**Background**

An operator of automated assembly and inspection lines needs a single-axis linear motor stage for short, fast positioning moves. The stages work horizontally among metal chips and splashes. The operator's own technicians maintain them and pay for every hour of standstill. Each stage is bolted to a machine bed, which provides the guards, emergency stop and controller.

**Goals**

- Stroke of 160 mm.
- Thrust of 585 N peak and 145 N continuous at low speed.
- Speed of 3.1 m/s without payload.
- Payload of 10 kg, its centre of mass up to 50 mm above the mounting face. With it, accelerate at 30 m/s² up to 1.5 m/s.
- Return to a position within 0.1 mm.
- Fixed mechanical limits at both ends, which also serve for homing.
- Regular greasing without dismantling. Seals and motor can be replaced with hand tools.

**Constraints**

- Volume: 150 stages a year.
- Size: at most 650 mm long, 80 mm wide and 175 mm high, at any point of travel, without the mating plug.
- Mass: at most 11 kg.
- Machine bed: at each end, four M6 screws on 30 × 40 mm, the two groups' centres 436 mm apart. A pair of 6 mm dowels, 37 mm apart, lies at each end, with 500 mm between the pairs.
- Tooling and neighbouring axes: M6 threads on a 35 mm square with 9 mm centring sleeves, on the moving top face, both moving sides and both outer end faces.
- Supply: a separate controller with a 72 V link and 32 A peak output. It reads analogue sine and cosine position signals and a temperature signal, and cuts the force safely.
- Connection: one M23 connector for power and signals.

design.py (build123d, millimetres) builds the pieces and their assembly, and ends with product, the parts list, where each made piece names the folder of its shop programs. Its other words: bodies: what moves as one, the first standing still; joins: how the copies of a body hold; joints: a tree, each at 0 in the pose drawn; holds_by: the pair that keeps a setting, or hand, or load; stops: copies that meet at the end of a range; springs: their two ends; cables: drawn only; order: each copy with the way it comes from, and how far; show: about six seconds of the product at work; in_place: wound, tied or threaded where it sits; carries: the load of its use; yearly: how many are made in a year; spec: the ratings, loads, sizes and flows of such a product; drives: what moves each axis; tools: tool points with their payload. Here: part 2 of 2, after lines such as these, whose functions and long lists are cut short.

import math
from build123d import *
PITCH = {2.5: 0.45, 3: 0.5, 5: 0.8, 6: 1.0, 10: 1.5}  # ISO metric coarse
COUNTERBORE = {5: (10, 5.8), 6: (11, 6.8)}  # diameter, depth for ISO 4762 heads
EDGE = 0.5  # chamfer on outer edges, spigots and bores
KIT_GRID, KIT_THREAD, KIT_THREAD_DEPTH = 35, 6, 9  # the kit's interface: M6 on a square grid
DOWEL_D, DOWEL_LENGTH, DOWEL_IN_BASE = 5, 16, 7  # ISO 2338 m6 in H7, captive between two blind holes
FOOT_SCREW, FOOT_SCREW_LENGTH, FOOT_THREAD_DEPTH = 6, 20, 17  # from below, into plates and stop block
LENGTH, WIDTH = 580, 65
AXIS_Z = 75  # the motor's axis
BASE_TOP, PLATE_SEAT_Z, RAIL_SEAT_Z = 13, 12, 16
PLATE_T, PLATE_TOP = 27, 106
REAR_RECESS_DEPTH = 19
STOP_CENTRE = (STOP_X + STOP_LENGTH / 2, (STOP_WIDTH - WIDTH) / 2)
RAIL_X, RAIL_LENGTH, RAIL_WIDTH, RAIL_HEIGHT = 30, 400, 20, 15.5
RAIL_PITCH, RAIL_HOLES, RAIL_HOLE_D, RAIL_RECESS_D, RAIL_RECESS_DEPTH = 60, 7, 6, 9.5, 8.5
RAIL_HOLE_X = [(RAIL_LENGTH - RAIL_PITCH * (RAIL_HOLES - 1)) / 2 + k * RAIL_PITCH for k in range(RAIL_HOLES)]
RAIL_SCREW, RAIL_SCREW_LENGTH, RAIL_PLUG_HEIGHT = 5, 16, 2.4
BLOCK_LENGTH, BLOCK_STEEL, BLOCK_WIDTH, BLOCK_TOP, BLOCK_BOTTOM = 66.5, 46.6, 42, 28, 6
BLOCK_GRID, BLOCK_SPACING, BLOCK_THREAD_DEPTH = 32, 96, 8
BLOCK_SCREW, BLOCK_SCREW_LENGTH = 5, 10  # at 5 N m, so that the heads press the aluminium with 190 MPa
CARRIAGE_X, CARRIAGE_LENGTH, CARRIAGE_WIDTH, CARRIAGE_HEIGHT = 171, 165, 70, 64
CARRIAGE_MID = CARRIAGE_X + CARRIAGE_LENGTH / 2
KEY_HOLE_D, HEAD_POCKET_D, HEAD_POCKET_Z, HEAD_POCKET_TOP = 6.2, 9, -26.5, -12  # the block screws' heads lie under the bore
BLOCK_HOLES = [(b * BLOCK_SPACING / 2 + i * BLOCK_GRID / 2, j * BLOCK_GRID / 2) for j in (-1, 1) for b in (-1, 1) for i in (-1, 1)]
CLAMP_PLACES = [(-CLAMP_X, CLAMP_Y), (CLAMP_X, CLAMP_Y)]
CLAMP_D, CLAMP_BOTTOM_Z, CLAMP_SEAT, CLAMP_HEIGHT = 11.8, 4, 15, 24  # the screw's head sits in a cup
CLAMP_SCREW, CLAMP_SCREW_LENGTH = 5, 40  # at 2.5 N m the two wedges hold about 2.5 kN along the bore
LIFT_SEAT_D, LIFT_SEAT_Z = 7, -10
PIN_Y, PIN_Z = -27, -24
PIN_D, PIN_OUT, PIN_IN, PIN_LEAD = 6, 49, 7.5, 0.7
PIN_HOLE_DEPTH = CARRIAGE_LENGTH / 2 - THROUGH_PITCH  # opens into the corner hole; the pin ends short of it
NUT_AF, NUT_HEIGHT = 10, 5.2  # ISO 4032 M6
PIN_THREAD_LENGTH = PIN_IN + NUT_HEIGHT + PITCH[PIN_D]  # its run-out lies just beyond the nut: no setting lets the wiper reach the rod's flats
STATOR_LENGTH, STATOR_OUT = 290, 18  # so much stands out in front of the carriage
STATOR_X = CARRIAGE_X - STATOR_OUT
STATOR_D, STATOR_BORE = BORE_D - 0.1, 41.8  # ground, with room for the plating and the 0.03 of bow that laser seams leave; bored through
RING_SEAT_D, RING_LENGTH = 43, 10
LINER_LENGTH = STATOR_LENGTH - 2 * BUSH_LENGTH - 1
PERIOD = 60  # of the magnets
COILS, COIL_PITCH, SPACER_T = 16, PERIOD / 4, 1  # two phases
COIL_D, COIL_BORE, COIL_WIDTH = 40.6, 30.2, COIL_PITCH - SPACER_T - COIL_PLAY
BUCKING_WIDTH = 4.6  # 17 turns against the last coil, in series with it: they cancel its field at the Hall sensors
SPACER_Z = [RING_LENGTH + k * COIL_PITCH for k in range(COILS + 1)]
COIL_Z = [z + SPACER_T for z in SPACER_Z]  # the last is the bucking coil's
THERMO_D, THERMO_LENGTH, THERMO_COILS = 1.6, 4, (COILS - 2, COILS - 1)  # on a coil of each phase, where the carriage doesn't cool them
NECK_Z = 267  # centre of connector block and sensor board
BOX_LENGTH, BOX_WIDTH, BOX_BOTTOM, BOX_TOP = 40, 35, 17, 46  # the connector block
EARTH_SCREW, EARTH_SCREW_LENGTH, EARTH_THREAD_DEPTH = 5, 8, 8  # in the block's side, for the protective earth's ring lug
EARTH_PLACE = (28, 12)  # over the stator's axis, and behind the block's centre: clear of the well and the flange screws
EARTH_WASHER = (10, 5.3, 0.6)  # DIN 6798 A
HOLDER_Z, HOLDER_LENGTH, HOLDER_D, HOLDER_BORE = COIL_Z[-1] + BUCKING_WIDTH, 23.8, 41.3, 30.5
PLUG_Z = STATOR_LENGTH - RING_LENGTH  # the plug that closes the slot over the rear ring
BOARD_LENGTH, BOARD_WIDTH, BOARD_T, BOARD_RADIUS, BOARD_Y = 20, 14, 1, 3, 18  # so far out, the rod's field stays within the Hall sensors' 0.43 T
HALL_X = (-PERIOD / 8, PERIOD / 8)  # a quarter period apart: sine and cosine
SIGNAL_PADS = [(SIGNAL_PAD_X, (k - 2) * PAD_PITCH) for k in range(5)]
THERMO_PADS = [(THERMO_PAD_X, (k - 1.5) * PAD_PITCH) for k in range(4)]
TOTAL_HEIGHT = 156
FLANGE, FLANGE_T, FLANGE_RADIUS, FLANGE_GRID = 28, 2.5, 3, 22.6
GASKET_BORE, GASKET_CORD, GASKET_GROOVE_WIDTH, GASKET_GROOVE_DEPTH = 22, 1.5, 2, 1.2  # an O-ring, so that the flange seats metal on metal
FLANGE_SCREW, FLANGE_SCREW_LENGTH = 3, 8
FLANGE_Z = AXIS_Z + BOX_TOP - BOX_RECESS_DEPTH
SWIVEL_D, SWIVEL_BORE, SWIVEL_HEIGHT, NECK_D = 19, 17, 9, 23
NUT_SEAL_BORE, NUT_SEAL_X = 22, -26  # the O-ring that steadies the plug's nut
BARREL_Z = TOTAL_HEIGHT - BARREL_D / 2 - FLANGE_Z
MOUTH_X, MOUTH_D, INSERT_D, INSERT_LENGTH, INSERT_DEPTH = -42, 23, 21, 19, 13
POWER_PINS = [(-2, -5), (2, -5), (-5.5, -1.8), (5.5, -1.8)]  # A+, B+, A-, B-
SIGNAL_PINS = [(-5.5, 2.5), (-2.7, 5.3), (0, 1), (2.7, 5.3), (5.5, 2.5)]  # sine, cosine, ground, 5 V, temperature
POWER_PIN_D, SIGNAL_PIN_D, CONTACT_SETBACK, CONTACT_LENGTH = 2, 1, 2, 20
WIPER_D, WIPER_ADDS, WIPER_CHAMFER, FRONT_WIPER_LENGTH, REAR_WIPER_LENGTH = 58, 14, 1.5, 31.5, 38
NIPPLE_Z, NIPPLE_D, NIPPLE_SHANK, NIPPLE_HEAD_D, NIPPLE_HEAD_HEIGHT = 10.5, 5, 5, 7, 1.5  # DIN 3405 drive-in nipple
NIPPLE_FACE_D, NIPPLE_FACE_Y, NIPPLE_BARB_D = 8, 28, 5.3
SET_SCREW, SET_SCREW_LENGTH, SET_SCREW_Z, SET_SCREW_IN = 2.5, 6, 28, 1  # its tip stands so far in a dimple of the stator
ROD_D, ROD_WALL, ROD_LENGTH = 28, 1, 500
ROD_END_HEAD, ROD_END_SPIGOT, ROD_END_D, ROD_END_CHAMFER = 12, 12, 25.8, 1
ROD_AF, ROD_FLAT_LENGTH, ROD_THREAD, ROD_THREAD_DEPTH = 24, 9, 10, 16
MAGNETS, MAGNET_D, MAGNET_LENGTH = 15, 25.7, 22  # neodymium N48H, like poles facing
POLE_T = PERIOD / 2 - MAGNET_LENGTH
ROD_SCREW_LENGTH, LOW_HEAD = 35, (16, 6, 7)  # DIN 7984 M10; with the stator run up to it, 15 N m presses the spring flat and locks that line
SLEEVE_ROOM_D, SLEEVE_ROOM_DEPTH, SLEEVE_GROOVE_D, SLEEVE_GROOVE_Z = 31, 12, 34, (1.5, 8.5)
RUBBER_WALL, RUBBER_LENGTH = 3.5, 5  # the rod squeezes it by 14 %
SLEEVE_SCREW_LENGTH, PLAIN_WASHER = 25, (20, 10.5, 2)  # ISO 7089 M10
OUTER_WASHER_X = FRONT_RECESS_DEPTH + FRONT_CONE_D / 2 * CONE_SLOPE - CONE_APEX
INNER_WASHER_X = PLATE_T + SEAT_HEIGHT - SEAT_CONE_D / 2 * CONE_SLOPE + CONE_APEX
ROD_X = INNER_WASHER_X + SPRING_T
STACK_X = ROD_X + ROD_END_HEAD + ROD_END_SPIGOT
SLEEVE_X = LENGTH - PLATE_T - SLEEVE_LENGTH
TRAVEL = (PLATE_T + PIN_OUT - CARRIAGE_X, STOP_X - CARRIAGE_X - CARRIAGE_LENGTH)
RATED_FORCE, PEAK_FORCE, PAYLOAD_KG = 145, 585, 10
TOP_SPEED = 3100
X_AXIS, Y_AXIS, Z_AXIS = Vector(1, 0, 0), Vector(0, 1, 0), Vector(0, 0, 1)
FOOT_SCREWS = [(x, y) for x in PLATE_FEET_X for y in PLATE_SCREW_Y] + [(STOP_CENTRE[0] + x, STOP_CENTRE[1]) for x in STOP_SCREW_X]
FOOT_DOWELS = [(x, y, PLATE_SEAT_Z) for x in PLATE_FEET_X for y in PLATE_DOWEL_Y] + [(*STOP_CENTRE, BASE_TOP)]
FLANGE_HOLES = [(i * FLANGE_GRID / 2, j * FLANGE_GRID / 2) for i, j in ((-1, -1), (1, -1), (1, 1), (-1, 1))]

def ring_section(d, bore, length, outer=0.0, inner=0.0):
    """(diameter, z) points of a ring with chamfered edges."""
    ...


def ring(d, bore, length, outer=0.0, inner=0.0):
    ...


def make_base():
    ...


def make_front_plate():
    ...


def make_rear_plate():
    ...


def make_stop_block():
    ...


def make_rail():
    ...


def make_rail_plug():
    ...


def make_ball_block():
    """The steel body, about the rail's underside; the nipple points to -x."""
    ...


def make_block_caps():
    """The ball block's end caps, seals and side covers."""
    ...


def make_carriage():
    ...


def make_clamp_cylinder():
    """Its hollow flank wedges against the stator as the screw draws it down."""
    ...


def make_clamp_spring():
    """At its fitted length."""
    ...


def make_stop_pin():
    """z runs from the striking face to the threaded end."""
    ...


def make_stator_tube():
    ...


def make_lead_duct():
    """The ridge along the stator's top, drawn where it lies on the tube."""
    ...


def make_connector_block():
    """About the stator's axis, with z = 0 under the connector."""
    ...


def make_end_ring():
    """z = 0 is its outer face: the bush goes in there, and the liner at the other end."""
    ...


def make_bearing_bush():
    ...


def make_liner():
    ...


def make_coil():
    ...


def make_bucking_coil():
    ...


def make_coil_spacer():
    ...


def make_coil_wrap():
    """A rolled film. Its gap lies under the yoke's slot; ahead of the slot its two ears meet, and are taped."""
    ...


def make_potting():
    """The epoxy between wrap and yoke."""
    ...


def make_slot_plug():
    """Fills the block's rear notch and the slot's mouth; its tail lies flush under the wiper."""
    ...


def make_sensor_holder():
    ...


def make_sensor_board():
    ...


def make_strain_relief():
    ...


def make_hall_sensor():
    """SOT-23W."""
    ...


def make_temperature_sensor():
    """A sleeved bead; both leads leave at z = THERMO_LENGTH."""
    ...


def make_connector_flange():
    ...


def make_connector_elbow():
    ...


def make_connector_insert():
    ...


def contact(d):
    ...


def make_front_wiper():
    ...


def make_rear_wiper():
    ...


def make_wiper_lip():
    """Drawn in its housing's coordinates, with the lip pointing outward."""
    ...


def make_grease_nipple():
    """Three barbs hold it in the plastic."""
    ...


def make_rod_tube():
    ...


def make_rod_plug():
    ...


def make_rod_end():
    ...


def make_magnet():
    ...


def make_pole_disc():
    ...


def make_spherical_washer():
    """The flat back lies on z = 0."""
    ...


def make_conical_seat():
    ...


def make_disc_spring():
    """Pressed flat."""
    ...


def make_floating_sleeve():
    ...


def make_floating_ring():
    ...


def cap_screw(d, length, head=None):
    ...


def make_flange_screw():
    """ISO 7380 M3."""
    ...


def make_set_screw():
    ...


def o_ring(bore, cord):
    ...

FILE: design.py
def make_locknut():
    with BuildPart() as nut:
        with BuildSketch():
            RegularPolygon(NUT_AF / 2, 6, major_radius=False)
        extrude(amount=NUT_HEIGHT)
        with BuildSketch(Plane.XZ):
            Polygon(*[(d / 2, z) for d, z in ring_section(NUT_AF + 1.6, PIN_D, NUT_HEIGHT, 0.8)], align=None)
        revolve(axis=Axis.Z, mode=Mode.INTERSECT)
    return nut.part


# ---- Places
def along(x, y=0.0, z=AXIS_Z):
    """Lays a piece's z along +x, with its y up."""
    return Plane(origin=(x, y, z), x_dir=Y_AXIS, z_dir=X_AXIS).location


def against(x, y=0.0, z=AXIS_Z):
    """Lays a piece's z along -x, with its y up."""
    return Plane(origin=(x, y, z), x_dir=-Y_AXIS, z_dir=-X_AXIS).location


NECK_X = STATOR_X + NECK_Z
BOARD_TOP = AXIS_Z + BOARD_Y + BOARD_T
WIPERS = [along(STATOR_X - WIPER_ADDS), against(STATOR_X + STATOR_LENGTH + WIPER_ADDS)]
STATOR_ENDS = [along(STATOR_X), against(STATOR_X + STATOR_LENGTH)]
BLOCK_PLACES = [Location((CARRIAGE_MID + way * BLOCK_SPACING / 2, 0, RAIL_SEAT_Z), (0, 0, 90 + way * 90)) for way in (-1, 1)]
MAGNET_PLACES = [against(STACK_X + (k + 1) * PERIOD / 2) if k % 2 else along(STACK_X + POLE_T + k * PERIOD / 2) for k in range(MAGNETS)]  # every second one reversed
CONTACT_X = NECK_X + MOUTH_X + CONTACT_SETBACK
COIL_TOP = AXIS_Z + COIL_D / 2
THERMO_X = [STATOR_X + COIL_Z[k] + (COIL_WIDTH - THERMO_LENGTH) / 2 for k in THERMO_COILS]


# ---- Wiring inside the stator
PHASE_WIRE_D, LINK_WIRE_D, SIGNAL_WIRE_D, THERMO_WIRE_D = 1.8, 1.6, 0.7, 0.6  # over their PTFE; a link is coil wire in a sleeve
TAIL_Y, TAIL_Z, TAIL_RUN = 1.5, COIL_TOP + 0.6, 8  # where a coil's tail leaves the wrap's gap, and how far it takes to reach its lane
LANE_PITCH, LEAD_Z, LINK_Z, THERMO_WIRE_Z = 1.9, AXIS_Z + 24.8, COIL_TOP + 1.2, COIL_TOP + 2.4  # four leads abreast under the duct's roof
BEND, LAYER = 6, 1.3  # the phase leads' radius; the signal leads lie against them, so far apart
UP, DOWN = Z_AXIS, -Z_AXIS


def wire(d, finish, points):
    """What lies above the connector's swivel turns with its elbow."""
    return {"d": d, "finish": finish, "through": [["elbow" if Vector(p).Z > FLANGE_Z + SWIVEL_HEIGHT else "carriage", [round(v, 2) for v in p], [round(v, 3) for v in way]] for p, way in points]}


def bend(start, heading, toward, radius, eighths):
    """Points along a bend, one at each 45 degrees after its start."""
    turns = [(math.sin(k * math.pi / 4), math.cos(k * math.pi / 4)) for k in range(1, eighths + 1)]
    return [(Vector(start) + (heading * s + toward * (1 - c)) * radius, heading * c + toward * s) for s, c in turns]


def to_contact(y, pin, outside=0.0):
    """From the foot of the well, in an S of spare lead, round the elbow to the back of a contact."""
    points, z = [((NECK_X, y, LEAD_Z - outside), X_AXIS)], FLANGE_Z + BARREL_Z + pin[1]
    for way, eighths in ((1, 4), (-1, 4), (1, 2)):
        points += bend(points[-1][0], way * X_AXIS, UP, BEND + way * outside, eighths)
    top = (NECK_X + BEND + outside, y, z - BEND)
    return [*points, (top, UP), *bend(top, UP, -X_AXIS, BEND, 2), ((CONTACT_X + CONTACT_LENGTH, pin[0], z), -X_AXIS)]


def coil_end(coil):
    return STATOR_X + COIL_Z[coil] + (COIL_WIDTH if coil < COILS else BUCKING_WIDTH) - 0.6


def phase_lead(coil, tail_y, lane, pin, finish):
    """From a coil's tail, along the duct, to its power contact."""
    y = lane * LANE_PITCH
    rise = Vector(TAIL_RUN / 3, y - tail_y, LEAD_Z - TAIL_Z).normalized()
    return wire(PHASE_WIRE_D, finish, [((coil_end(coil), tail_y, TAIL_Z), rise), ((coil_end(coil) + TAIL_RUN, y, LEAD_Z), X_AXIS), *to_contact(y, pin)])


def coil_link(coil):
    """Joins a coil to the next one of its phase, which is connected the other way round."""
    side, start, end = (1 if coil % 2 else -1), coil_end(coil), STATOR_X + COIL_Z[coil + 2] + 2
    passing = [((x, side * 1.5 * LANE_PITCH, LINK_Z), X_AXIS) for x in (start + 7, end - 7)]
    return wire(LINK_WIRE_D, "copper", [((start, side * TAIL_Y, TAIL_Z), X_AXIS), *passing, ((end, side * TAIL_Y, TAIL_Z), X_AXIS)])


def bucking_link():
    return wire(LINK_WIRE_D, "copper", [((x, TAIL_Y, TAIL_Z), X_AXIS) for x in (coil_end(COILS - 1), STATOR_X + COIL_Z[COILS] + 1)])


def signal_lead(pole, finish):
    x, y = SIGNAL_PADS[pole]
    turn = (NECK_X + x, y, LEAD_Z - LAYER + x)
    return wire(SIGNAL_WIRE_D, finish, [((NECK_X + x, y, BOARD_TOP), UP), (turn, UP), *to_contact(y, SIGNAL_PINS[pole], LAYER)])


def thermo_lead(sensor, pad):
    """From a bead, under the phase leads, down to the board."""
    x, y = THERMO_PADS[pad]
    start, lane, radius = THERMO_X[sensor] + THERMO_LENGTH, y / 2, THERMO_WIRE_Z - BOARD_TOP
    turn = (NECK_X + x - radius, lane, THERMO_WIRE_Z)
    return wire(THERMO_WIRE_D, "white plastic", [((start, math.copysign(THERMO_D / 4, y), COIL_TOP + THERMO_D / 2), X_AXIS),
                                                 ((start + 5, lane, THERMO_WIRE_Z), X_AXIS), (turn, X_AXIS), ((NECK_X + x, y, BOARD_TOP), DOWN)])


if __name__ == "__main__":
    rail_screw, block_screw = cap_screw(RAIL_SCREW, RAIL_SCREW_LENGTH), cap_screw(BLOCK_SCREW, BLOCK_SCREW_LENGTH)
    foot_screw, clamp_screw = cap_screw(FOOT_SCREW, FOOT_SCREW_LENGTH), cap_screw(CLAMP_SCREW, CLAMP_SCREW_LENGTH)
    dowel, rail_plug, set_screw, flange_screw = ring(DOWEL_D, 0, DOWEL_LENGTH, EDGE), make_rail_plug(), make_set_screw(), make_flange_screw()
    ball_block, block_caps, clamp, clamp_spring = make_ball_block(), make_block_caps(), make_clamp_cylinder(), make_clamp_spring()
    end_ring, bush, coil, spacer, hall_sensor = make_end_ring(), make_bearing_bush(), make_coil(), make_coil_spacer(), make_hall_sensor()
    lip, nipple, power_contact, signal_contact = make_wiper_lip(), make_grease_nipple(), contact(POWER_PIN_D), contact(SIGNAL_PIN_D)
    magnet, pole_disc, washer, thermistor = make_magnet(), make_pole_disc(), make_spherical_washer(), make_temperature_sensor()
    rear_floor = LENGTH - REAR_RECESS_DEPTH

    assembly = Compound(children=[
        Location((0, 0, 0)) * make_base(),  # Base-1
        Location((0, 0, PLATE_SEAT_Z)) * make_front_plate(),  # Front plate-1
        Location((LENGTH, 0, PLATE_SEAT_Z), (0, 0, 180)) * make_rear_plate(),  # Rear plate-1
        Location((*STOP_CENTRE, BASE_TOP)) * make_stop_block(),  # Stop block-1
        *[Location((x, y, z - DOWEL_IN_BASE)) * dowel for x, y, z in FOOT_DOWELS],  # Dowel
        *[Location((x, y, COUNTERBORE[FOOT_SCREW][1]), (180, 0, 0)) * foot_screw for x, y in FOOT_SCREWS],  # Foot screw
        Location((RAIL_X, 0, RAIL_SEAT_Z)) * make_rail(),  # Rail-1
        *[Location((RAIL_X + x, 0, RAIL_SEAT_Z + RAIL_HEIGHT - RAIL_RECESS_DEPTH)) * rail_screw for x in RAIL_HOLE_X],  # Rail screw
        *[Location((RAIL_X + x, 0, RAIL_SEAT_Z + RAIL_HEIGHT - RAIL_PLUG_HEIGHT)) * rail_plug for x in RAIL_HOLE_X[1:-1]],  # Rail plug
        along(ROD_X + ROD_END_HEAD) * make_rod_tube(),  # Rod tube-1
        along(ROD_X) * make_rod_end(),  # Rod end-1
        against(ROD_X + ROD_LENGTH) * make_rod_plug(),  # Rod plug-1
        *[along(STACK_X + k * PERIOD / 2) * pole_disc for k in range(MAGNETS + 1)],  # Pole disc
        *[place * magnet for place in MAGNET_PLACES],  # Magnet
        against(OUTER_WASHER_X) * cap_screw(ROD_THREAD, ROD_SCREW_LENGTH, LOW_HEAD),  # Rod screw-1
        along(OUTER_WASHER_X) * washer,  # Spherical washer-1
        along(PLATE_T) * make_conical_seat(),  # Conical seat-1
        against(INNER_WASHER_X) * washer,  # Spherical washer-2
        along(INNER_WASHER_X) * make_disc_spring(),  # Disc spring-1
        along(SLEEVE_X) * make_floating_sleeve(),  # Floating sleeve-1
        along(SLEEVE_X + (sum(SLEEVE_GROOVE_Z) - RUBBER_LENGTH) / 2) * make_floating_ring(),  # Floating ring-1
        along(rear_floor) * ring(*PLAIN_WASHER),  # Sleeve washer-1
        along(rear_floor + PLAIN_WASHER[2]) * cap_screw(ROD_THREAD, SLEEVE_SCREW_LENGTH),  # Sleeve screw-1
        *[place * ball_block for place in BLOCK_PLACES],  # Ball block
        *[place * block_caps for place in BLOCK_PLACES],  # Block caps
        Location((CARRIAGE_MID, 0, AXIS_Z)) * make_carriage(),  # Carriage-1
        *[Location((CARRIAGE_MID + x, y, AXIS_Z + HEAD_POCKET_Z)) * block_screw for x, y in BLOCK_HOLES],  # Block screw
        *[Location((CARRIAGE_MID + x, y, AXIS_Z + CLAMP_BOTTOM_Z)) * clamp for x, y in CLAMP_PLACES],  # Clamp cylinder
        *[Location((CARRIAGE_MID + x, y, AXIS_Z + LIFT_SEAT_Z)) * clamp_spring for x, y in CLAMP_PLACES],  # Clamp spring
        *[Location((CARRIAGE_MID + x, y, AXIS_Z + CLAMP_BOTTOM_Z + CLAMP_SEAT)) * clamp_screw for x, y in CLAMP_PLACES],  # Clamp screw
        along(CARRIAGE_X - PIN_OUT, PIN_Y, AXIS_Z + PIN_Z) * make_stop_pin(),  # Stop pin-1
        against(CARRIAGE_X, PIN_Y, AXIS_Z + PIN_Z) * make_locknut(),  # Locknut-1
        along(STATOR_X) * make_stator_tube(),  # Stator tube-1
        along(STATOR_X) * make_lead_duct(),  # Lead duct-1
        along(NECK_X) * make_connector_block(),  # Connector block-1
        *[place * end_ring for place in STATOR_ENDS],  # End ring
        *[place * bush for place in STATOR_ENDS],  # Bearing bush
        along(STATOR_X + (STATOR_LENGTH - LINER_LENGTH) / 2) * make_liner(),  # Liner-1
        *[along(STATOR_X + z) * spacer for z in SPACER_Z],  # Coil spacer
        *[along(STATOR_X + z) * coil for z in COIL_Z[:COILS]],  # Coil
        along(STATOR_X + COIL_Z[COILS]) * make_bucking_coil(),  # Bucking coil-1
        along(STATOR_X + RING_LENGTH) * make_coil_wrap(),  # Coil wrap-1
        along(STATOR_X + RING_LENGTH) * make_potting(),  # Potting-1
        *[along(x, 0, COIL_TOP + THERMO_D / 2) * thermistor for x in THERMO_X],  # Temperature sensor
        along(STATOR_X + HOLDER_Z) * make_sensor_holder(),  # Sensor holder-1
        along(STATOR_X + PLUG_Z) * make_slot_plug(),  # Slot plug-1
        Location((NECK_X, 0, AXIS_Z + BOARD_Y)) * make_sensor_board(),  # Sensor board-1
        *[Location((NECK_X + x, 0, BOARD_TOP)) * hall_sensor for x in HALL_X],  # Hall sensor
        Location((NECK_X, 0, BOARD_TOP)) * make_strain_relief(),  # Strain relief-1
        Location((NECK_X, 0, FLANGE_Z - GASKET_GROOVE_DEPTH / 2)) * o_ring(GASKET_BORE, GASKET_CORD),  # Connector gasket-1
        Location((NECK_X, 0, FLANGE_Z)) * make_connector_flange(),  # Connector flange-1
        *[Location((NECK_X + x, y, FLANGE_Z + FLANGE_T)) * flange_screw for x, y in FLANGE_HOLES],  # Flange screw
        along(NECK_X) * Location((BOX_WIDTH / 2, *EARTH_PLACE), (0, 90, 0)) * ring(*EARTH_WASHER),  # Earth washer-1
        along(NECK_X) * Location((BOX_WIDTH / 2 + EARTH_WASHER[2], *EARTH_PLACE), (0, 90, 0)) * cap_screw(EARTH_SCREW, EARTH_SCREW_LENGTH),  # Earth screw-1
        Location((NECK_X, 0, FLANGE_Z)) * make_connector_elbow(),  # Connector elbow-1
        along(NECK_X + NUT_SEAL_X, 0, FLANGE_Z + BARREL_Z) * o_ring(NUT_SEAL_BORE, GASKET_CORD),  # Connector seal-1
        along(NECK_X + MOUTH_X, 0, FLANGE_Z + BARREL_Z) * make_connector_insert(),  # Connector insert-1
        *[along(CONTACT_X, y, FLANGE_Z + BARREL_Z + z) * power_contact for y, z in POWER_PINS],  # Power contact
        *[along(CONTACT_X, y, FLANGE_Z + BARREL_Z + z) * signal_contact for y, z in SIGNAL_PINS],  # Signal contact
        WIPERS[0] * make_front_wiper(),  # Front wiper-1
        WIPERS[1] * make_rear_wiper(),  # Rear wiper-1
        *[place * lip for place in WIPERS],  # Wiper lip
        *[place * Location((0, NIPPLE_FACE_Y, NIPPLE_Z), (-90, 0, 0)) * nipple for place in WIPERS],  # Grease nipple
        *[place * Location((way * (STATOR_D / 2 - SET_SCREW_IN + SET_SCREW_LENGTH), 0, SET_SCREW_Z), (0, way * 90, 0)) * set_screw for place in WIPERS for way in (-1, 1)],  # Set screw
    ])


def copies(name, count, first=1):
    return [f"{name}-{k}" for k in range(first, first + count)]


def put(names, way=None, travel=None):
    names = [names] if isinstance(names, str) else names
    return {"put": names} if way is None else {"put": names, "from": list(way), "travel": travel}


def made(folder, material, finish):
    return {"folder": folder, "material": material, "finish": finish}


ALUMINIUM, ANODISED = "aluminium 6061-T6", "#2b2c31 anodised aluminium"
NICKEL = "nickel"
BALL_BLOCK = "caged-ball linear guide block SSR20XW"
RECEPTACLE = "M23 angled rotatable receptacle, 9 crimp poles, 4 x 30 A and 5 x 5 A, shell earthed through its swivel"
BLOCK_COPIES = [[f"Ball block-{k}", f"Block caps-{k}"] for k in (1, 2)]
SHELL_COPIES = ["Connector elbow-1", "Connector seal-1"]
INSERT_COPIES = ["Connector insert-1", *copies("Power contact", 4), *copies("Signal contact", 5)]
WINDING = [*copies("Coil", COILS), "Bucking coil-1"]

product = {
    "name": "Tubular linear motor stage, 48 mm stator, 160 mm stroke, with wipers and stops",
    "yearly": 150,
    "pieces": {
        "Base": made("base", ALUMINIUM, ANODISED),
        "Front plate": made("front_plate", ALUMINIUM, ANODISED),
        "Rear plate": made("rear_plate", ALUMINIUM, ANODISED),
        "Stop block": made("stop_block", ALUMINIUM, ANODISED),
        "Carriage": made("carriage", ALUMINIUM, ANODISED)
        | {"threads": [{"male": False, "d": PIN_D, "pitch": PITCH[PIN_D], "from": [-CARRIAGE_LENGTH / 2, PIN_Y, PIN_Z], "to": [PIN_HOLE_DEPTH - CARRIAGE_LENGTH / 2, PIN_Y, PIN_Z]}]},
        "Clamp cylinder": made("clamp_cylinder", ALUMINIUM, ANODISED),
        "Clamp spring": made("clamp_spring", "stainless steel 304", "stainless steel"),
        "Stop pin": made("stop_pin", "alloy steel 42CrMo4", NICKEL)  # quenched and tempered bar, as sold
        | {"threads": [{"male": True, "d": PIN_D, "pitch": PITCH[PIN_D], "from": [0, 0, PIN_OUT + PIN_IN], "to": [0, 0, PIN_OUT + PIN_IN - PIN_THREAD_LENGTH]}]},
        "Floating sleeve": made("floating_sleeve", ALUMINIUM, ANODISED),
        "Floating ring": made("floating_ring", "rubber NBR", "black rubber"),
        "Rod tube": made("rod_tube", "stainless steel 304", "polished stainless steel"),
        "Rod end": made("rod_end", "stainless steel 304", "stainless steel"),
        "Rod plug": made("rod_plug", "stainless steel 304", "stainless steel"),
        "Pole disc": made("pole_disc", "free-cutting steel 11SMnPb30", "steel"),
        "Stator tube": made("stator_tube", "mild steel S235", NICKEL),
        "Lead duct": made("lead_duct", "mild steel S235", NICKEL),
        "Connector block": made("connector_block", "mild steel S235", NICKEL),
        "End ring": made("end_ring", "stainless steel 304", "stainless steel"),  # a poor conductor: a ring round the rod is a shorted turn
        "Bearing bush": made("bearing_bush", "acetal (POM)", "white plastic"),
        "Liner": made("liner", "phenolic laminate", "brown plastic"),
        "Coil spacer": made("coil_spacer", "PET", "white plastic"),
        "Coil wrap": made("coil_wrap", "PET", "white plastic"),
        "Sensor holder": made("sensor_holder", "PA12", "grey plastic"),
        "Slot plug": made("slot_plug", "PA12", "grey plastic"),
        "Sensor board": made("sensor_board", "FR4", "green plastic"),
        "Front wiper": made("front_wiper", "acetal (POM)", "#35363b plastic"),
        "Rear wiper": made("rear_wiper", "acetal (POM)", "#35363b plastic"),
        "Rail": {"bought": "profile rail SR20, 400 long", "material": "hardened steel", "finish": "steel", "grams": 840},
        "Rail plug": {"bought": "metal cap for M5 rail holes", "material": "aluminium", "finish": "aluminium", "grams": 0.5},
        "Ball block": {"bought": BALL_BLOCK, "material": "hardened steel", "finish": "steel", "grams": 230,
                       "threads": [{"male": False, "d": BLOCK_SCREW, "pitch": PITCH[BLOCK_SCREW], "from": [i * BLOCK_GRID / 2, j * BLOCK_GRID / 2, BLOCK_TOP],
                                    "to": [i * BLOCK_GRID / 2, j * BLOCK_GRID / 2, BLOCK_TOP - BLOCK_THREAD_DEPTH]} for i in (-1, 1) for j in (-1, 1)]},
        "Block caps": {"bought": BALL_BLOCK, "material": "acetal (POM)", "finish": "black plastic", "grams": 20},
        "Magnet": {"bought": f"sintered neodymium magnet N48H, 120 C, {MAGNET_D}x{MAGNET_LENGTH}", "material": "neodymium", "finish": "chrome", "grams": 86},  # ground to size, magnetised along its axis
        "Coil": {"bought": "self-bonded copper ring coil for a linear motor stator, 55 turns of 1.06 wire, 0.12 ohm, 32 A peak", "material": "copper", "finish": "copper", "grams": 50},
        "Bucking coil": {"bought": "self-bonded copper ring coil for a linear motor stator, 17 turns of 1.06 wire, 0.04 ohm, 32 A peak", "material": "copper", "finish": "copper", "grams": 15},
        "Hall sensor": {"bought": "linear Hall sensor A1308KLHLX-05-T, 5 mV/mT, SOT-23W", "material": "epoxy", "finish": "black plastic", "grams": 0.01},
        "Temperature sensor": {"bought": "miniature PTC winding thermistor DIN 44081, 110 C, with two PTFE leads", "material": "epoxy", "finish": "black plastic", "grams": 0.02},
        "Potting": {"bought": "heat-conducting potting epoxy, class F", "material": "epoxy", "finish": "black plastic", "grams": 14},
        "Strain relief": {"bought": "neutral-cure silicone adhesive for electronics", "material": "silicone", "finish": "white rubber", "grams": 0.03},
        "Connector gasket": {"bought": f"ORING {GASKET_BORE}x{GASKET_CORD}"},
        "Connector seal": {"bought": RECEPTACLE, "material": "rubber FKM", "finish": "black rubber", "grams": 0.2},
        "Connector flange": {"bought": RECEPTACLE, "material": "zinc", "finish": "chrome", "grams": 13},
        "Connector elbow": {"bought": RECEPTACLE, "material": "zinc", "finish": "chrome", "grams": 85},
        "Connector insert": {"bought": RECEPTACLE, "material": "PA6", "finish": "#5a1518 plastic", "grams": 4},
        "Power contact": {"bought": RECEPTACLE, "material": "brass", "finish": "silver", "grams": 0.5},
        "Signal contact": {"bought": RECEPTACLE, "material": "brass", "finish": "silver", "grams": 0.15},
        "Wiper lip": {"bought": "polyurethane snap-in rod wiper 28x36x5/7", "material": "TPU", "finish": "#4a262c rubber", "grams": 3},
        "Grease nipple": {"bought": "barbed drive-in grease nipple DIN 3405, 5 mm", "material": "brass", "finish": "nickel", "grams": 1},
        "Rod screw": {"bought": f"low-head cap screw DIN 7984 M10x{ROD_SCREW_LENGTH}", "material": "steel", "finish": "zinc steel", "grams": 29,
                      "threads": [{"male": True, "d": ROD_THREAD, "pitch": PITCH[ROD_THREAD], "from": [0, 0, 0], "to": [0, 0, -ROD_SCREW_LENGTH]}]},
        "Spherical washer": {"bought": "spherical washer DIN 6319 C 10.5", "material": "hardened steel", "finish": "blackened steel", "grams": 5},
        "Conical seat": {"bought": "conical seat DIN 6319 D 12", "material": "hardened steel", "finish": "blackened steel", "grams": 6},
        "Disc spring": {"bought": "disc spring DIN 2093 20x10.2x1.1, free height 1.55", "material": "spring steel", "finish": "blackened steel", "grams": 2},
        "Sleeve screw": {"bought": f"ISO4762 M{ROD_THREAD}x{SLEEVE_SCREW_LENGTH}"},
        "Sleeve washer": {"bought": f"ISO7089 M{ROD_THREAD}"},
        "Foot screw": {"bought": f"ISO4762 M{FOOT_SCREW}x{FOOT_SCREW_LENGTH}"},
        "Rail screw": {"bought": f"ISO4762 M{RAIL_SCREW}x{RAIL_SCREW_LENGTH}", "finish": "blackened steel"},
        "Block screw": {"bought": f"ISO4762 M{BLOCK_SCREW}x{BLOCK_SCREW_LENGTH}"},
        "Clamp screw": {"bought": f"ISO4762 M{CLAMP_SCREW}x{CLAMP_SCREW_LENGTH}", "finish": "blackened steel"},
        "Flange screw": {"bought": f"ISO7380 M{FLANGE_SCREW}x{FLANGE_SCREW_LENGTH}", "finish": "zinc steel"},
        "Earth screw": {"bought": f"ISO4762 M{EARTH_SCREW}x{EARTH_SCREW_LENGTH}", "finish": "zinc steel"},
        "Earth washer": {"bought": "toothed lock washer DIN 6798 A 5.3", "material": "spring steel", "finish": "zinc steel", "grams": 0.3},
        "Set screw": {"bought": f"ISO4026 M{SET_SCREW}x{SET_SCREW_LENGTH}", "finish": "blackened steel"},
        "Locknut": {"bought": f"ISO4032 M{PIN_D}"},
        "Dowel": {"bought": f"ISO2338 {DOWEL_D}x{DOWEL_LENGTH}"},
    },
    "bodies": {
        "frame": ["Base-1"],
        "carriage": ["Carriage-1", *BLOCK_COPIES[0], *BLOCK_COPIES[1], *copies("Block screw", 8), *copies("Clamp cylinder", 2), *copies("Clamp screw", 2),
                     *copies("Clamp spring", 2), "Stop pin-1", "Locknut-1", "Stator tube-1", "Lead duct-1", "Connector block-1", *copies("End ring", 2),
                     *copies("Bearing bush", 2), "Liner-1", *copies("Coil spacer", COILS + 1), *WINDING, "Coil wrap-1", "Potting-1", *copies("Temperature sensor", 2),
                     "Sensor holder-1", "Sensor board-1", *copies("Hall sensor", 2), "Strain relief-1", "Slot plug-1", "Connector gasket-1", "Connector flange-1", *copies("Flange screw", 4), "Earth washer-1", "Earth screw-1",
                     "Front wiper-1", "Rear wiper-1", *copies("Wiper lip", 2), *copies("Grease nipple", 2), *copies("Set screw", 4)],
        "elbow": SHELL_COPIES + INSERT_COPIES,
    },
    # Screws in metal go in with medium threadlocker, but the flange screws and the earth screw, which carry the earth, go in dry; the stop pin has its locknut.
    "joins": [
        *[[name, "Rail-1", "press"] for name in copies("Rail plug", RAIL_HOLES - 2)],
        ["Rod end-1", "Rod tube-1", "weld"],  # carries the thrust: a laser seam, polished flush before the magnets go in
        ["Rod plug-1", "Rod tube-1", "glue"],  # bonded over its spigot, since heat would spoil the magnets
        *[[name, "Rod tube-1", "glue"] for name in copies("Magnet", MAGNETS) + copies("Pole disc", MAGNETS + 1)],  # pushed in wet with epoxy
        ["Lead duct-1", "Stator tube-1", "weld"],  # laser seams, with the slit tube on a mandrel
        *[["Connector block-1", name, "weld"] for name in ("Stator tube-1", "Lead duct-1")],  # one laser seam, round the saddle and the duct
        *[[name, "Liner-1", "glue"] for name in [*WINDING, *copies("End ring", 2)]],
        *[[spacer, coil, "glue"] for spacer, coil in zip(copies("Coil spacer", COILS + 1), WINDING)],
        *[[name, f"Coil-{k + 1}", "glue"] for name, k in zip(copies("Temperature sensor", 2), THERMO_COILS)],  # on the turns, in heat-conducting epoxy
        *[[name, "Coil wrap-1", "glue"] for name in WINDING],
        *[[name, "Potting-1", "glue"] for name in ("Coil wrap-1", "Stator tube-1")],  # poured on end, under vacuum, up to the duct's mouth
        *[[name, "Stator tube-1", "glue"] for name in copies("End ring", 2)],
        ["Slot plug-1", "End ring-2", "glue"],  # bedded all round in epoxy
        *[[name, "Sensor holder-1", "glue"] for name in ("Bucking coil-1", "Sensor board-1")],
        *[[f"Bearing bush-{k}", f"End ring-{k}", "press"] for k in (1, 2)],
        *[[name, "Sensor board-1", "solder"] for name in copies("Hall sensor", 2)],
        ["Strain relief-1", "Sensor board-1", "glue"],
        ["Grease nipple-1", "Front wiper-1", "press"], ["Grease nipple-2", "Rear wiper-1", "press"],
    ],
    "joints": [{"name": "travel", "type": "slide", "on": "frame", "moves": "carriage", "at": [CARRIAGE_MID, 0, RAIL_SEAT_Z + RAIL_HEIGHT / 2],
                "axis": [1, 0, 0], "range": list(TRAVEL)},
               {"name": "connector swivel", "type": "hinge", "on": "carriage", "moves": "elbow", "at": [NECK_X, 0, FLANGE_Z], "axis": [0, 0, 1],
                "range": [-180, 180], "holds_by": ["Connector elbow-1", "Connector flange-1"]}],
    "stops": [{"joint": "travel", "at": TRAVEL[0], "between": ["Stop pin-1", "Front plate-1"]},
              {"joint": "travel", "at": TRAVEL[1], "between": ["Carriage-1", "Stop block-1"]}],
    "drives": [{"joint": "travel", "by": ["Rod tube-1", "Stator tube-1"], "rated": RATED_FORCE, "peak": PEAK_FORCE, "speed": TOP_SPEED, "brake": False}],
    "tools": [{"on": "Carriage-1", "at": [CARRIAGE_MID, 0, AXIS_Z + CARRIAGE_HEIGHT / 2], "payload_kg": PAYLOAD_KG}],
    "springs": [{"copy": f"Clamp spring-{k}", "from": ["carriage", [CARRIAGE_MID + x, y, AXIS_Z + LIFT_SEAT_Z]], "to": ["carriage", [CARRIAGE_MID + x, y, AXIS_Z + CLAMP_BOTTOM_Z]]}
                for k, (x, y) in enumerate(CLAMP_PLACES, 1)],
    # Supply: all from the separate controller, through the one M23 receptacle; its safe torque off cuts both phases.
    #   Phases A and B: 72 V DC link, 32 A controller; 20 N/A, 7.3 A continuous (64 W, hot), 30 A peak for 2 s at most;
    #     eight coils in series each (1 ohm), and the bucking coil in B, on 1 mm2 PTFE leads to the four 30 A contacts.
    #     The rated force holds at low speed: eddy currents in the solid yoke drag with 15 N at 1 m/s, and add their heat.
    #   Sensors: 5 V, 20 mA and ground to the sensor board; sine, cosine and temperature back, on the five signal contacts.
    #     The controller homes against both stops, scales positions between them, and corrects sine and cosine from a table; the phase currents shift them by 0.02 mm at rated force.
    #     The two thermistors lie in series: 110 C on either phase, or a broken lead, lifts the temperature signal and trips the controller.
    #   Earth: the cable's shield, through the shell and the flange, which is screwed metal on metal to the welded stator.
    #     The protective earth is a separate 4 mm2 lead, from the earth screw on the connector block to the controller's earth.
    #   The stage has no brake, fan, guard or stop button of its own: it is bolted into a machine that gives these.
    "cables": [  # the S in the well gives about 40 of spare lead: the insert comes out of the elbow's mouth with its contacts, and the swivel turns
        phase_lead(0, TAIL_Y / 5, -0.5, POWER_PINS[0], "red plastic"),
        phase_lead(1, -TAIL_Y / 5, 0.5, POWER_PINS[1], "blue plastic"),
        phase_lead(COILS - 2, -TAIL_Y, -1.5, POWER_PINS[2], "pink plastic"),
        phase_lead(COILS, TAIL_Y, 1.5, POWER_PINS[3], "grey plastic"),
        *[coil_link(k) for k in range(COILS - 2)], bucking_link(),
        *[thermo_lead(sensor, pad) for pad, sensor in enumerate((0, 1, 1, 0))],
        *[signal_lead(k, f"{colour} plastic") for k, colour in enumerate(("yellow", "green", "brown", "white", "black"))],
    ],
    "order": [
        {"group": "rod", "steps": [
            put("Rod tube-1"), put("Rod end-1", -X_AXIS, 40),
            *[put(name, X_AXIS, ROD_LENGTH) for k in range(1, MAGNETS + 1) for name in (f"Pole disc-{k}", f"Magnet-{k}")],
            put(f"Pole disc-{MAGNETS + 1}", X_AXIS, 50), put("Rod plug-1", X_AXIS, 40)]},
        {"group": "board", "steps": [put("Sensor board-1"), put(copies("Hall sensor", 2), Z_AXIS, 10), {"put": ["Strain relief-1"], "in_place": "poured"}]},
        # The pack is built on a mandrel, tails up. Its links and leads are then joined and sleeved in the open, the contacts crimped on, and all is tested.
        {"group": "coil pack", "steps": [
            put("Liner-1"),
            *[put(name, X_AXIS, STATOR_LENGTH) for pair in zip(copies("Coil spacer", COILS + 1), WINDING) for name in pair],
            put("Sensor holder-1", X_AXIS, 40), put("Coil wrap-1", -X_AXIS, STATOR_LENGTH),
            put(copies("Temperature sensor", 2), Z_AXIS, 10), put("@board", Z_AXIS, 10)]},
        {"group": "stator", "steps": [
            put("Stator tube-1"), put("Lead duct-1", Z_AXIS, 20), put("Connector block-1", Z_AXIS, 30),
            put("End ring-1", -X_AXIS, 20), put("Bearing bush-1", -X_AXIS, 20),
            # The wiring rides in the open slot, and the free leads trail behind. After potting they are drawn up the well.
            put("@coil pack", X_AXIS, STATOR_LENGTH), put("End ring-2", X_AXIS, 20),
            # Both rings centre the liner while the epoxy sets; it is fed in along the slot, which is still open over the rear ring.
            {"put": ["Potting-1"], "in_place": "poured"}, put("Bearing bush-2", X_AXIS, 20), put("Slot plug-1", X_AXIS, 20),
            # The leads pass through the shell, and their contacts click into the insert in front of its mouth.
            put("Connector gasket-1", Z_AXIS, 10), put(["Connector flange-1", *SHELL_COPIES], Z_AXIS, 15), put(INSERT_COPIES, -X_AXIS, 30),
            # the elbow is turned aside for each pair of flange screws
            *[{"put": [f"Flange screw-{k + 1}"], "path": [[0, 0, 9], [0, math.copysign(25, y), 0]]} for k, (_, y) in enumerate(FLANGE_HOLES)],
            put("Earth washer-1", Y_AXIS, 15), put("Earth screw-1", Y_AXIS, 20)]},
        {"group": "front wiper", "steps": [put("Front wiper-1"), put("Wiper lip-1", -X_AXIS, 15), put("Grease nipple-1", Z_AXIS, 15)]},
        {"group": "rear wiper", "steps": [put("Rear wiper-1"), put("Wiper lip-2", X_AXIS, 15), put("Grease nipple-2", Z_AXIS, 15)]},
        {"group": "sleeve", "steps": [put("Floating sleeve-1"), put("Floating ring-1", -X_AXIS, 15)]},
        put("Base-1"), put(copies("Dowel", len(FOOT_DOWELS)), Z_AXIS, 20),

        put("Rail-1", Z_AXIS, 20), put(copies("Rail screw", RAIL_HOLES), Z_AXIS, 30), put(copies("Rail plug", RAIL_HOLES - 2), Z_AXIS, 10),
        put(BLOCK_COPIES[0], X_AXIS, 280), put(BLOCK_COPIES[1], X_AXIS, 180), put("Carriage-1", Z_AXIS, 20),
        # The key holes in the top pass only the driver: a magnetic wand brings each screw along the empty bore.
        *[{"put": [f"Block screw-{k + 1}"], "path": [[0, 0, 25], [math.copysign(70, x), 0, 0]]} for k, (x, _) in enumerate(BLOCK_HOLES)],
        put("Stop block-1", Z_AXIS, 20), put(copies("Foot screw", 2, 7), -Z_AXIS, 30),
        put(copies("Clamp spring", 2), Z_AXIS, 50), put("@stator", X_AXIS, 200), put(copies("Clamp cylinder", 2), Z_AXIS, 35), put(copies("Clamp screw", 2), Z_AXIS, 60),
        {"group": "stop pin", "steps": [put("Stop pin-1"), put("Locknut-1", X_AXIS, 20)]}, put("@stop pin", -X_AXIS, 15),
        put("@front wiper", -X_AXIS, 30), put("@rear wiper", X_AXIS, 35),
        put(["Set screw-1", "Set screw-4"], -Y_AXIS, 15), put(["Set screw-2", "Set screw-3"], Y_AXIS, 15),
        put("Front plate-1", Z_AXIS, 20), put(copies("Foot screw", 3), -Z_AXIS, 30),
        put("Spherical washer-1", -X_AXIS, 25), put("Rod screw-1", -X_AXIS, 55),
        put("Conical seat-1", X_AXIS, 30), put("Spherical washer-2", X_AXIS, 30), put("Disc spring-1", X_AXIS, 30),
        put("@rod", X_AXIS, 440), put("@sleeve", X_AXIS, 20),
        put("Rear plate-1", Z_AXIS, 100), put(copies("Foot screw", 3, 4), -Z_AXIS, 30),
        put("Sleeve washer-1", X_AXIS, 25), put("Sleeve screw-1", X_AXIS, 50),
    ],
    "show": [{"move": {"travel": TRAVEL[0]}, "seconds": 1.2}, {"move": {"travel": TRAVEL[1]}, "seconds": 1},
             {"move": {"travel": 10}, "seconds": 0.6}, {"move": {"travel": -40}, "seconds": 0.6}, {"move": {"travel": -90}, "seconds": 0.6},
             {"move": {"travel": 60}, "seconds": 1}, {"move": {"travel": 0}, "seconds": 1}],
    "carries": [{"on": ["Carriage-1"], "newtons": 10 * PAYLOAD_KG}],
    "spec": {"size": [LENGTH, CARRIAGE_WIDTH, TOTAL_HEIGHT], "volts": 72,
             "mates": [[name, f"holes {KIT_GRID}"] for name in ("Carriage-1", "Front plate-1", "Rear plate-1")],
             "loads": [{"joint": "travel", "newtons": PEAK_FORCE}],
             "grams": 9300},
}
